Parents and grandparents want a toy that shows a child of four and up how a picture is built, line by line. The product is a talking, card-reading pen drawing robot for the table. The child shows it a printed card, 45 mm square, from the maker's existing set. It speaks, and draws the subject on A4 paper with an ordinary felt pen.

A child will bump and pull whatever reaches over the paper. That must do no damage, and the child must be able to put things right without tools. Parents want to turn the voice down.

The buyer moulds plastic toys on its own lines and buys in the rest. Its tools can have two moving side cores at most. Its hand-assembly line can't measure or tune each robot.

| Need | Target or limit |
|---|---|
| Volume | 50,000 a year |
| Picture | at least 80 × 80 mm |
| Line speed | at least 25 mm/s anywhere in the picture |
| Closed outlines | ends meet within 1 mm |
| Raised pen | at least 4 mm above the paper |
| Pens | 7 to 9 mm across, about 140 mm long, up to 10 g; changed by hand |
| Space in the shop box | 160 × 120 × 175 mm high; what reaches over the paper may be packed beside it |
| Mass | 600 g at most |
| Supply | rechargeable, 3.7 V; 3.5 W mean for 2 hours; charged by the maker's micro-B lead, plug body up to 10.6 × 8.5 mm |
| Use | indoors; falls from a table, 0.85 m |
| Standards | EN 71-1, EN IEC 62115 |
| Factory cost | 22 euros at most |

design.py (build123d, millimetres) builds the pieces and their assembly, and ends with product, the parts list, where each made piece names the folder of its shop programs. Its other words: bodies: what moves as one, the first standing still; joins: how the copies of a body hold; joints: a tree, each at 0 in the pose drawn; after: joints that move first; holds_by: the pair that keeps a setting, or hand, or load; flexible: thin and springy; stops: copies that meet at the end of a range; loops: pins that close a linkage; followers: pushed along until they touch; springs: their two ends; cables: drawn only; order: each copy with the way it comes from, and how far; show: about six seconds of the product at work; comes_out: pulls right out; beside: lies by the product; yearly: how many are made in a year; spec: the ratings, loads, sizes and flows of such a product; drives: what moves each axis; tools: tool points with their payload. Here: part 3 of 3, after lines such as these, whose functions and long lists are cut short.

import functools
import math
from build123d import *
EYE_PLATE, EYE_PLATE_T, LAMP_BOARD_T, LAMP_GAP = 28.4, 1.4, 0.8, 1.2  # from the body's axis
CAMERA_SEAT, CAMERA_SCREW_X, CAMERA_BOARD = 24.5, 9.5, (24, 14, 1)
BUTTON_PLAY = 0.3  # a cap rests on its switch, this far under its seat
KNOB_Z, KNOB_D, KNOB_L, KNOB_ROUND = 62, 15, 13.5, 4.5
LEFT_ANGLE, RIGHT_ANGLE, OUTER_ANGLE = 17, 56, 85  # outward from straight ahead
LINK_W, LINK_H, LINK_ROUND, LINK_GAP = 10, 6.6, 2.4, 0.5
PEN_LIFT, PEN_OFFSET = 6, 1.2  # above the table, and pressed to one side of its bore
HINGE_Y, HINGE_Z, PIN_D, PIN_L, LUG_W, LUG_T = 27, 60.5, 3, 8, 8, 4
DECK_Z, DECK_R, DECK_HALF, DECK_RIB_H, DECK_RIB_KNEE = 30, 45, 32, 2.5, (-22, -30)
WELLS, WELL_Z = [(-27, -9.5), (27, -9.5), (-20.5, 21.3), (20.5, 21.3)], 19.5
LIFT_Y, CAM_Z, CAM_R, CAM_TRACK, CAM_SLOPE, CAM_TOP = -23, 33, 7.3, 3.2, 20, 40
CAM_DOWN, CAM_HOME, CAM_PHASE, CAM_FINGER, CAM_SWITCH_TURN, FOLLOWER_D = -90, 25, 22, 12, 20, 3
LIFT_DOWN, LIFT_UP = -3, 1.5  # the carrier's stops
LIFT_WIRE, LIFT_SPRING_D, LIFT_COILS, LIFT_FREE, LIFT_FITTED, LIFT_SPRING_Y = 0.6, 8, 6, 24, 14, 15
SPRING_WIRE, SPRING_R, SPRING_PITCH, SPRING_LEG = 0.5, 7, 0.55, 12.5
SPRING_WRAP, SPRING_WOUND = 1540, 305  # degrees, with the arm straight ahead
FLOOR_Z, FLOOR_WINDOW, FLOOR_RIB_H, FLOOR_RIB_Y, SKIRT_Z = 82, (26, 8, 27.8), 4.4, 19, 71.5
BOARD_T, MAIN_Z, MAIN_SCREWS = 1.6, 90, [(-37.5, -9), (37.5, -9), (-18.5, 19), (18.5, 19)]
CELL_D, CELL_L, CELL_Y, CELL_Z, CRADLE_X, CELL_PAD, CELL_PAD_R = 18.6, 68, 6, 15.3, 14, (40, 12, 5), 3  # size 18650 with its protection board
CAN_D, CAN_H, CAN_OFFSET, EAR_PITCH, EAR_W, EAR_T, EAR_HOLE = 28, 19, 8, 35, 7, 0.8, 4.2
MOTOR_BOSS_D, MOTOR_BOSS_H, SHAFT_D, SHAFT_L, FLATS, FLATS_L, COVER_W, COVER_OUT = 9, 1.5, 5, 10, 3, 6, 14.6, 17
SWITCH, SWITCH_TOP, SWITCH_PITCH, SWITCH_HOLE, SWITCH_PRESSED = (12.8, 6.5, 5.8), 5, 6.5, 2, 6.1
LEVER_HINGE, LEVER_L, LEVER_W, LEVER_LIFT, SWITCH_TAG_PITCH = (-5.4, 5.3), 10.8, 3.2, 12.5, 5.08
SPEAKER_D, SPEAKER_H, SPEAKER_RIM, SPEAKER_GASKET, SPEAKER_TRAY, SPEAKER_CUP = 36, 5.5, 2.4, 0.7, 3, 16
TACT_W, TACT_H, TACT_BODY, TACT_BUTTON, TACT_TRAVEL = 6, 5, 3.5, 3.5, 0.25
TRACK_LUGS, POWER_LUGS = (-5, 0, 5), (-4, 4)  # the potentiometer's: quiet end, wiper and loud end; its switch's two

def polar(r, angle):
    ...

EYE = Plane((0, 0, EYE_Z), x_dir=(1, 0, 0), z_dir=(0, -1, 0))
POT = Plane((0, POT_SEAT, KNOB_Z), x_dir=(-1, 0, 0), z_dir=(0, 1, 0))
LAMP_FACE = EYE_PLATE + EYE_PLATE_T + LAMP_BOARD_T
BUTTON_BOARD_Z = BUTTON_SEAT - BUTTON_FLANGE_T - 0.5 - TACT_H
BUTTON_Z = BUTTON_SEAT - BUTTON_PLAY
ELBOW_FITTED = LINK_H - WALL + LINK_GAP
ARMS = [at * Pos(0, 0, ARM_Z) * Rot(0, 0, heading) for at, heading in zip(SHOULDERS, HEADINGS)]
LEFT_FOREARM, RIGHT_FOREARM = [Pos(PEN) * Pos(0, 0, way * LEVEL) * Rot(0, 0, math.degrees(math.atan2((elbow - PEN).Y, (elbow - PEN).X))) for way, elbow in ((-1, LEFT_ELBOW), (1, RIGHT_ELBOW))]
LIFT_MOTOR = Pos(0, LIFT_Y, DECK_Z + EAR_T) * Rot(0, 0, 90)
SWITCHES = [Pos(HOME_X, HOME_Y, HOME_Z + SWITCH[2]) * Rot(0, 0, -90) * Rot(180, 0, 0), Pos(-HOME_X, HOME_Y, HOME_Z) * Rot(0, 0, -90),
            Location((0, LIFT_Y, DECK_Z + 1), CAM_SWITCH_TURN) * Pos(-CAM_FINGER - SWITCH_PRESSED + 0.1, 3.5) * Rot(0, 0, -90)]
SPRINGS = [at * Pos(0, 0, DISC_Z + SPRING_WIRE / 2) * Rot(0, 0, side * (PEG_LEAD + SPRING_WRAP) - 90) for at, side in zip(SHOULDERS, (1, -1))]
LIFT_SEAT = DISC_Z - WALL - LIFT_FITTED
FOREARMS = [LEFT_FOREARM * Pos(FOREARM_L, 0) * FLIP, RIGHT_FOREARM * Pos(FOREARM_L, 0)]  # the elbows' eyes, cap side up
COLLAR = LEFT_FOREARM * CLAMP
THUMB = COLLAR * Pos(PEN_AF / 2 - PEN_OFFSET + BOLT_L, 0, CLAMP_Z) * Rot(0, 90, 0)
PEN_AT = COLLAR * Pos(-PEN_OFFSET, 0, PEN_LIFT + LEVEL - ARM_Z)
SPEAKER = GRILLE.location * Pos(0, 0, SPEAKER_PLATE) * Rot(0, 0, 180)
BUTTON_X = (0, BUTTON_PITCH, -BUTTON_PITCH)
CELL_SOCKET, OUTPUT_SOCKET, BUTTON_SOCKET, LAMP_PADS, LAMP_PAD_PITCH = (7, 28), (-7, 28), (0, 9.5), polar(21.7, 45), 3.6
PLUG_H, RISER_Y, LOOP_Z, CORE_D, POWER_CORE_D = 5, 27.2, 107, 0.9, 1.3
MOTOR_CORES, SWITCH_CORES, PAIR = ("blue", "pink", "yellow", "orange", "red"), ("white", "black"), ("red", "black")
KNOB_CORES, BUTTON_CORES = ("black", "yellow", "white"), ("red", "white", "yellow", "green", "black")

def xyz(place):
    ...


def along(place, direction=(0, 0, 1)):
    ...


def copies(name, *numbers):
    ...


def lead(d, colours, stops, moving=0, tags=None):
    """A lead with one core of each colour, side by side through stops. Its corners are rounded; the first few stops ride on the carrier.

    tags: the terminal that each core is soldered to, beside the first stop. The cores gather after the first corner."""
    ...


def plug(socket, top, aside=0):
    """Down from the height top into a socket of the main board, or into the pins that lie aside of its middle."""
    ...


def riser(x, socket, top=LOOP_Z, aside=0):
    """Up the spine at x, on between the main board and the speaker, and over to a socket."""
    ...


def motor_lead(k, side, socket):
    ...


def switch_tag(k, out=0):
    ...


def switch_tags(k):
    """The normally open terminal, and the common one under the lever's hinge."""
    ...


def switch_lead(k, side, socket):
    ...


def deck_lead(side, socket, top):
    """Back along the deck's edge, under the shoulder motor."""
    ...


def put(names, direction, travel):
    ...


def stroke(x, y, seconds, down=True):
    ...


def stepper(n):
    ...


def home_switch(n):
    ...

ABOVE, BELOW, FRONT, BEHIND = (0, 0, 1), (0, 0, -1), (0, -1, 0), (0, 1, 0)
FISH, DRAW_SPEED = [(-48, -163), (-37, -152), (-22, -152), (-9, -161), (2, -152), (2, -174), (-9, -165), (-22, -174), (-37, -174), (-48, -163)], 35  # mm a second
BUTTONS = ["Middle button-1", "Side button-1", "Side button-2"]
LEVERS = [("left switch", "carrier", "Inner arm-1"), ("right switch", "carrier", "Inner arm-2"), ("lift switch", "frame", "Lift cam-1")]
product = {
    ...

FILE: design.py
    "joints": [
        {"name": "lift", "type": "hinge", "on": "frame", "moves": "carrier", "at": [0, HINGE_Y, HINGE_Z], "axis": [-1, 0, 0], "range": [LIFT_DOWN, LIFT_UP]},
        # To draw, the cam turns clear of its follower, and the whole carrier floats on the pen. Cam, hinge, hubs, elbows and pen joint are greased.
        {"name": "lift cam", "type": "hinge", "on": "frame", "moves": "cam", "at": [0, LIFT_Y, CAM_Z], "axis": [0, 0, 1], "range": [CAM_DOWN, CAM_HOME]},
        {"name": "left shoulder", "type": "hinge", "on": "carrier", "moves": "left arm", "at": xyz(ARMS[0]), "axis": [0, 0, 1], "range": [-LEFT_ANGLE, OUTER_ANGLE - LEFT_ANGLE]},
        {"name": "right shoulder", "type": "hinge", "on": "carrier", "moves": "right arm", "at": xyz(ARMS[1]), "axis": [0, 0, -1], "range": [-RIGHT_ANGLE, OUTER_ANGLE - RIGHT_ANGLE]},
        # Both arms home inward together, which takes the pen away from the body from any pose; each switch trips 2 degrees before the inner stop.
        # The elbows follow the loop, 55 to 170 degrees between their links, and have no range here
        {"name": "left elbow", "type": "hinge", "on": "left arm", "moves": "left forearm", "at": xyz(FOREARMS[0]), "axis": [0, 0, 1]},
        {"name": "right elbow", "type": "hinge", "on": "right arm", "moves": "right forearm", "at": xyz(FOREARMS[1]), "axis": [0, 0, -1]},
        {"name": "pen clamp", "type": "screw", "on": "left forearm", "moves": "thumbscrew", "at": xyz(THUMB), "axis": along(THUMB), "pitch": 0.7, "range": [0, 4320], "comes_out": True},
        {"name": "pen height", "type": "slide", "on": "left forearm", "moves": "pen", "at": xyz(COLLAR * Pos(-PEN_OFFSET, 0)), "axis": [0, 0, 1], "range": [0, 85], "comes_out": True,
         "after": {"pen clamp": 360}, "holds_by": ["Clamp bolt-1", "Felt pen-1"]},
        {"name": "volume", "type": "hinge", "on": "frame", "moves": "knob", "at": xyz(POT.origin), "axis": [0, -1, 0], "range": [-150, 150]},  # it stands half way, and switches off at -150
        *[{"name": name, "type": "hinge", "on": on, "moves": name, "at": xyz(place * Pos(*LEVER_HINGE, SWITCH[2] / 2)), "axis": along(place, BELOW), "range": [0, 10.5]} for (name, on, _), place in zip(LEVERS, SWITCHES)],
        *[{"name": f"button {n}", "type": "slide", "on": "frame", "moves": f"button {n}", "at": [x, 0, BUTTON_Z], "axis": [0, 0, -1], "range": [-BUTTON_PLAY, TACT_TRAVEL]} for n, x in enumerate(BUTTON_X, 1)],
        *[{"name": f"plunger {n}", "type": "slide", "on": "frame", "moves": f"plunger {n}", "at": [x, 0, BUTTON_BOARD_Z + TACT_H], "axis": [0, 0, -1], "range": [0, TACT_TRAVEL]} for n, x in enumerate(BUTTON_X, 1)],
    ],
    "loops": [{"between": ["left forearm", "right forearm"], "at": xyz(RIGHT_FOREARM), "axis": [0, 0, 1]}],
    "followers": [{"joint": "lift", "between": ["Carrier-1", "Lift cam-1"], "toward": -1},
                  *[{"joint": name, "between": [f"Home switch lever-{n}", pusher], "toward": -1} for n, (name, _, pusher) in enumerate(LEVERS, 1)],
                  *[{"joint": f"plunger {n}", "between": [f"Tact plunger-{n}", cap], "toward": -1} for n, cap in enumerate(BUTTONS, 1)]],
    "stops": [{"joint": "lift", "at": LIFT_DOWN, "between": ["Stepper motor-1", "Frame-1"]}, {"joint": "lift", "at": LIFT_UP, "between": ["Carrier-1", "Head floor-1"]},
              *[{"joint": "left shoulder", "at": end - LEFT_ANGLE, "between": ["Inner arm-1", "Carrier-1"]} for end in (0, OUTER_ANGLE)],
              *[{"joint": "right shoulder", "at": end - RIGHT_ANGLE, "between": ["Inner arm-2", "Carrier-1"]} for end in (0, OUTER_ANGLE)],
              *[{"joint": f"button {n}", "at": -BUTTON_PLAY, "between": [cap, "Dome-1"]} for n, cap in enumerate(BUTTONS, 1)],
              *[{"joint": f"plunger {n}", "at": TACT_TRAVEL, "between": [f"Tact plunger-{n}", f"Tact switch-{n}"]} for n in (1, 2, 3)]],
    "springs": [*[{"copy": f"{name.title()} torsion spring-1", "from": ["carrier", xyz(place * Pos(SPRING_R, side * SPRING_LEG))],
                   "to": [f"{name} arm", xyz(place * Rot(0, 0, -side * (SPRING_WRAP - angle)) * Pos(SPRING_R, -side * SPRING_LEG, SPRING_PITCH * (SPRING_WRAP - angle) / 360))]}
                  for name, side, place, angle in zip(("left", "right"), (1, -1), SPRINGS, (LEFT_ANGLE, RIGHT_ANGLE))],
                *[{"copy": f"Elbow spring-{n}", "from": [f"{name} arm", xyz(elbow * Pos(0, 0, -LINK_H / 2 - ELBOW_FITTED))], "to": [f"{name} forearm", xyz(elbow * Pos(0, 0, -LINK_H / 2))]}
                  for n, name, elbow in zip((1, 2), ("left", "right"), FOREARMS)],
                {"copy": "Lift spring-1", "from": ["frame", [0, LIFT_SPRING_Y, LIFT_SEAT]], "to": ["carrier", [0, LIFT_SPRING_Y, LIFT_SEAT + LIFT_FITTED]]}],
    # The torque is the motors' at 20 degrees a second, which is the shoulders' pace in drawing and homing; the speed is the motors' without load
    "drives": [{"joint": joint, "by": [f"Stepper motor-{n}", f"Stepper shaft-{n}"], "rated": 0.034, "peak": 0.034, "speed": 90} for n, joint in enumerate(("left shoulder", "right shoulder", "lift cam"), 1)],
    "tools": [{"on": "Felt pen-1", "at": xyz(PEN_AT), "payload_kg": 0.01}],

    # Rails: USB 5 V 1 A feeds the charger. The cell gives 3.7 V, 1.8 A at most, through the fuse and the load switch that the knob closes; opening it cuts the motors.
    #   From there: 6 V 0.7 A (boost converter) for lamps and motors, which get 5 V behind their Darlingtons; 3.3 V 0.15 A (regulator) for controller, flash and camera;
    #   3.7 V 0.25 A for the amplifier.
    # Left, right and lift motor (0.2 A each): one Darlington array each, five-core leads up the spine. Their three home switches: controller inputs, two-core leads.
    # Knob: track to the amplifier's input, switch to the load switch's gate. Buttons: three inputs, five cores. Lamps: a spare Darlington, two cores.
    # Speaker: the amplifier, two cores. Camera: serial port and I2C, flat cable. There is no brake, encoder, fan or stop button.
    "cables": [
        *motor_lead(0, 1, "left motor"), *motor_lead(1, -1, "right motor"), *switch_lead(0, 1, "left switch"), *switch_lead(1, -1, "right switch"),
        *lead(CORE_D, MOTOR_CORES, [*(LIFT_MOTOR * Pos(-3, -CAN_OFFSET - COVER_OUT - out, 4 - CAN_H) for out in (0, 7.5)), (DECK_HALF + 0.5, LIFT_Y - 3, DECK_Z + 2), *deck_lead(1, "lift motor", LOOP_Z)]),
        *lead(CORE_D, SWITCH_CORES, [switch_tag(2), switch_tag(2, 5), (-DECK_HALF - 0.5, -12, DECK_Z + 2), *deck_lead(-1, "lift switch", LOOP_Z - 4)], tags=switch_tags(2)),
        *lead(POWER_CORE_D, ("red", "white", "black"), [(CELL_L / 2, CELL_Y, 17), (41.5, CELL_Y, 17), (40, 15, 23.4), (13, 15, 23.4), (13, 37, 23.4), (13, 37, 33.6),
                                                        (*CELL_SOCKET, 33.6), (*CELL_SOCKET, WELL_Z + BOARD_T + PLUG_H)]),
        *lead(POWER_CORE_D, PAIR, [(*OUTPUT_SOCKET, WELL_Z + BOARD_T + PLUG_H), (*OUTPUT_SOCKET, 31), (-0.6, RISER_Y, 40), *riser(-0.6, "supply")]),
        *lead(CORE_D, KNOB_CORES, [POT.location * Pos(0, -17.5, -3.55), POT.location * Pos(0, -23, -3.55), (2.2, RISER_Y, 39), *riser(2.2, "knob", LOOP_Z + 7, -1.2)],
              tags=[POT.location * Pos(x, -17.5, -3.55) for x in TRACK_LUGS]),
        *lead(CORE_D, ("green", "black"), [(0, 30.3, KNOB_Z), (0, 30.3, KNOB_Z + 3), (-4, 30.3, FLOOR_Z - 4), *riser(-3.2, "knob", LOOP_Z + 4, 1.8)],
              tags=[(x, 30.3, KNOB_Z) for x in POWER_LUGS]),
        *lead(CORE_D, BUTTON_CORES, [(*BUTTON_SOCKET, BUTTON_BOARD_Z - BOARD_T - PLUG_H), (*BUTTON_SOCKET, 124), (6, 2, 104), (14, -3, 104), (20, -4, 128), *plug("buttons", 128)]),
        *lead(CORE_D, PAIR, [*(EYE.location * Pos(LAMP_PADS.X, LAMP_PADS.Y, z) for z in (LAMP_FACE - LAMP_BOARD_T, 22)), (6, -4, 128), (6, -4, 118), *plug("lamps", 108)],
              tags=[EYE.location * Pos(LAMP_PADS + polar(side * LAMP_PAD_PITCH / 2, 135)) * Pos(0, 0, LAMP_FACE - LAMP_BOARD_T) for side in (-1, 1)]),
        *lead(CORE_D, PAIR, [*(SPEAKER * Pos(0, -11.3, -z) for z in (SPEAKER_TRAY + 1.1, 14)), (-8, 2, 122), (-9, -2, 103), (-22, -10, 103), (-22, -12, 114), *plug("speaker", 114)]),
        *lead(0.3, ("orange",), [EYE.location * Pos(0, -CAMERA_BOARD[1] / 2, CAMERA_SEAT - 0.5), (0, -24, 100), (0, -3, 100), (0, -3, 96.5), (0, -26.5, 96.5),
                                 (0, -26.5, MAIN_Z + BOARD_T + 1), (0, -23, MAIN_Z + BOARD_T + 1)]),
    ],
    "order": [
        # Each torsion spring is wound up and parked on its post; the arm is pressed on at its outer stop, clear of the leg, and picks it up as it turns in.
        {"group": "carrier", "steps": [
            {"put": ["Carrier-1"]}, put(stepper(1), BELOW, 40), put(stepper(2), BELOW, 40), put(copies("Motor screw", 1, 2, 3, 4), BELOW, 35),
            put(home_switch(1), ABOVE, 12), put(home_switch(2), ABOVE, 12), put(["Left torsion spring-1", "Right torsion spring-1"], ABOVE, 12),
            {"group": "left inner arm", "steps": [{"put": ["Magnet-1"]}, put("Inner arm-1", BELOW, 12)]}, put("@left inner arm", ABOVE, 25),
            {"group": "right inner arm", "steps": [{"put": ["Magnet-2"]}, put("Inner arm-2", BELOW, 12)]}, put("@right inner arm", ABOVE, 25)]},
        {"group": "eye", "steps": [
            {"put": ["Camera holder-1"]}, put("Lamp board-1", FRONT, 20), put("Eye window-1", FRONT, 20), put("Light ring-1", FRONT, 25), put(copies("Eye screw", 1, 2), BEHIND, 20),
            put("Camera module-1", BEHIND, 20), put(copies("Camera screw", 1, 2), BEHIND, 15)]},
        {"group": "sound", "steps": [{"put": ["Speaker holder-1"]}, put(["Speaker-1", "Speaker cone-1"], FRONT, 20)]},
        {"group": "keys", "steps": [{"put": ["Button board-1"]}, *[put([f"Tact switch-{n}", f"Tact plunger-{n}"], ABOVE, 10) for n in (1, 2, 3)]]},
        {"group": "head", "steps": [
            {"put": ["Dome-1"]}, put(BUTTONS, BELOW, 85), put("@keys", BELOW, 75), put(copies("Button board screw", 1, 2, 3), BELOW, 75),
            {"put": ["@eye"], "path": [[0, 4.5, 0], [0, 0, -65]]}, put("@sound", BELOW, 65), put(copies("Holder screw", 1, 2, 3, 4), BELOW, 60), put("Upper trim-1", BELOW, 20)]},
        {"group": "works", "steps": [
            {"put": ["Frame-1"]}, put(stepper(3), ABOVE, 75), put(copies("Motor screw", 5, 6), ABOVE, 65), put(home_switch(3), ABOVE, 55), put("Lift cam-1", ABOVE, 55), put("Cell pad-1", BELOW, 20),
            put("Lift spring-1", ABOVE, 35), put("@carrier", ABOVE, 50), put("Hinge pin-1", (1, 0, 0), 35), put("Hinge pin-2", (-1, 0, 0), 35)]},
        {"group": "linkage", "steps": [
            {"put": ["Left forearm-1"]}, put("Clamp nut-1", ABOVE, 15), put("Right forearm-1", ABOVE, 15), put("Pen sleeve-1", ABOVE, 25),
            {"group": "left outer arm", "steps": [{"put": ["Magnet-3"]}, put("Left outer arm-1", ABOVE, 12), put("Elbow spring-1", BELOW, 15)]}, put("@left outer arm", ABOVE, 20),
            {"group": "right outer arm", "steps": [{"put": ["Magnet-4"]}, put("Right outer arm-1", ABOVE, 12), put("Elbow spring-2", ABOVE, 15)]}, put("@right outer arm", BELOW, 20),
            *[put(f"Elbow {part}-{n}", way, 15) for n, way in ((1, BELOW), (2, ABOVE)) for part in ("washer", "screw", "cap")]]},
        {"put": ["Base cup-1"]}, put("Cell-1", ABOVE, 75), {"put": ["Charging board-1"], "path": [[0, -2, 0], [0, 0, 60]]}, put(copies("Charger screw", 1, 2), ABOVE, 65),
        {"put": ["Potentiometer-1", "Potentiometer shaft-1"], "path": [[0, -18, 0], [0, 0, 35]]}, put("Potentiometer nut-1", BEHIND, 20), put("Volume knob-1", BEHIND, 20),
        put("Lower trim-1", ABOVE, 25), put(copies("Trim screw", 1, 2), ABOVE, 30),
        put("@works", ABOVE, 70), put(copies("Base screw", 1, 2, 3, 4), BELOW, 35),
        # The body's eight plugs stand up out of the spine; the floor's window goes over them, and they go into the open main board from above.
        put("Head floor-1", ABOVE, 25), put(copies("Spine screw", 1, 2), ABOVE, 35), put("Main board-1", ABOVE, 35), put(copies("Main board screw", 1, 2, 3, 4), ABOVE, 40),
        # The head's own four leads are plugged in while it is held just above, and fold into the dome as it comes down.
        put("@head", ABOVE, 35), put(copies("Dome screw", 1, 2), BELOW, 115), put("Foot pad-1", BELOW, 10),
        put("@linkage", ABOVE, 100), put("Felt pen-1", ABOVE, 100),
        {"group": "thumbscrew", "steps": [{"put": ["Clamp bolt-1"]}, put("Thumb knob-1", along(THUMB), 10)]}, put("@thumbscrew", along(THUMB), 15),
        put("Paper-1", BELOW, 10), put("Card-1", FRONT, 20), put(copies("Card", 2, 3, 4), ABOVE, 10),  # the owner stands the robot on the paper
    ],
    "beside": copies("Card", 1, 2, 3, 4),
    "show": [{"light": True, "seconds": 0.2}, stroke(*FISH[0], 0.6, down=False), stroke(*FISH[0], 0.8), *[stroke(*b, math.dist(a, b) / DRAW_SPEED) for a, b in zip(FISH, FISH[1:])],
             {"move": {"lift cam": 0}, "seconds": 0.5}, {"move": {"left shoulder": 0, "right shoulder": 0}, "seconds": 0.4}],
    "spec": {"grams": 450, "volts": 3.7, "watts": 3.5, "run_hours": 2, "use": "toy"},
}
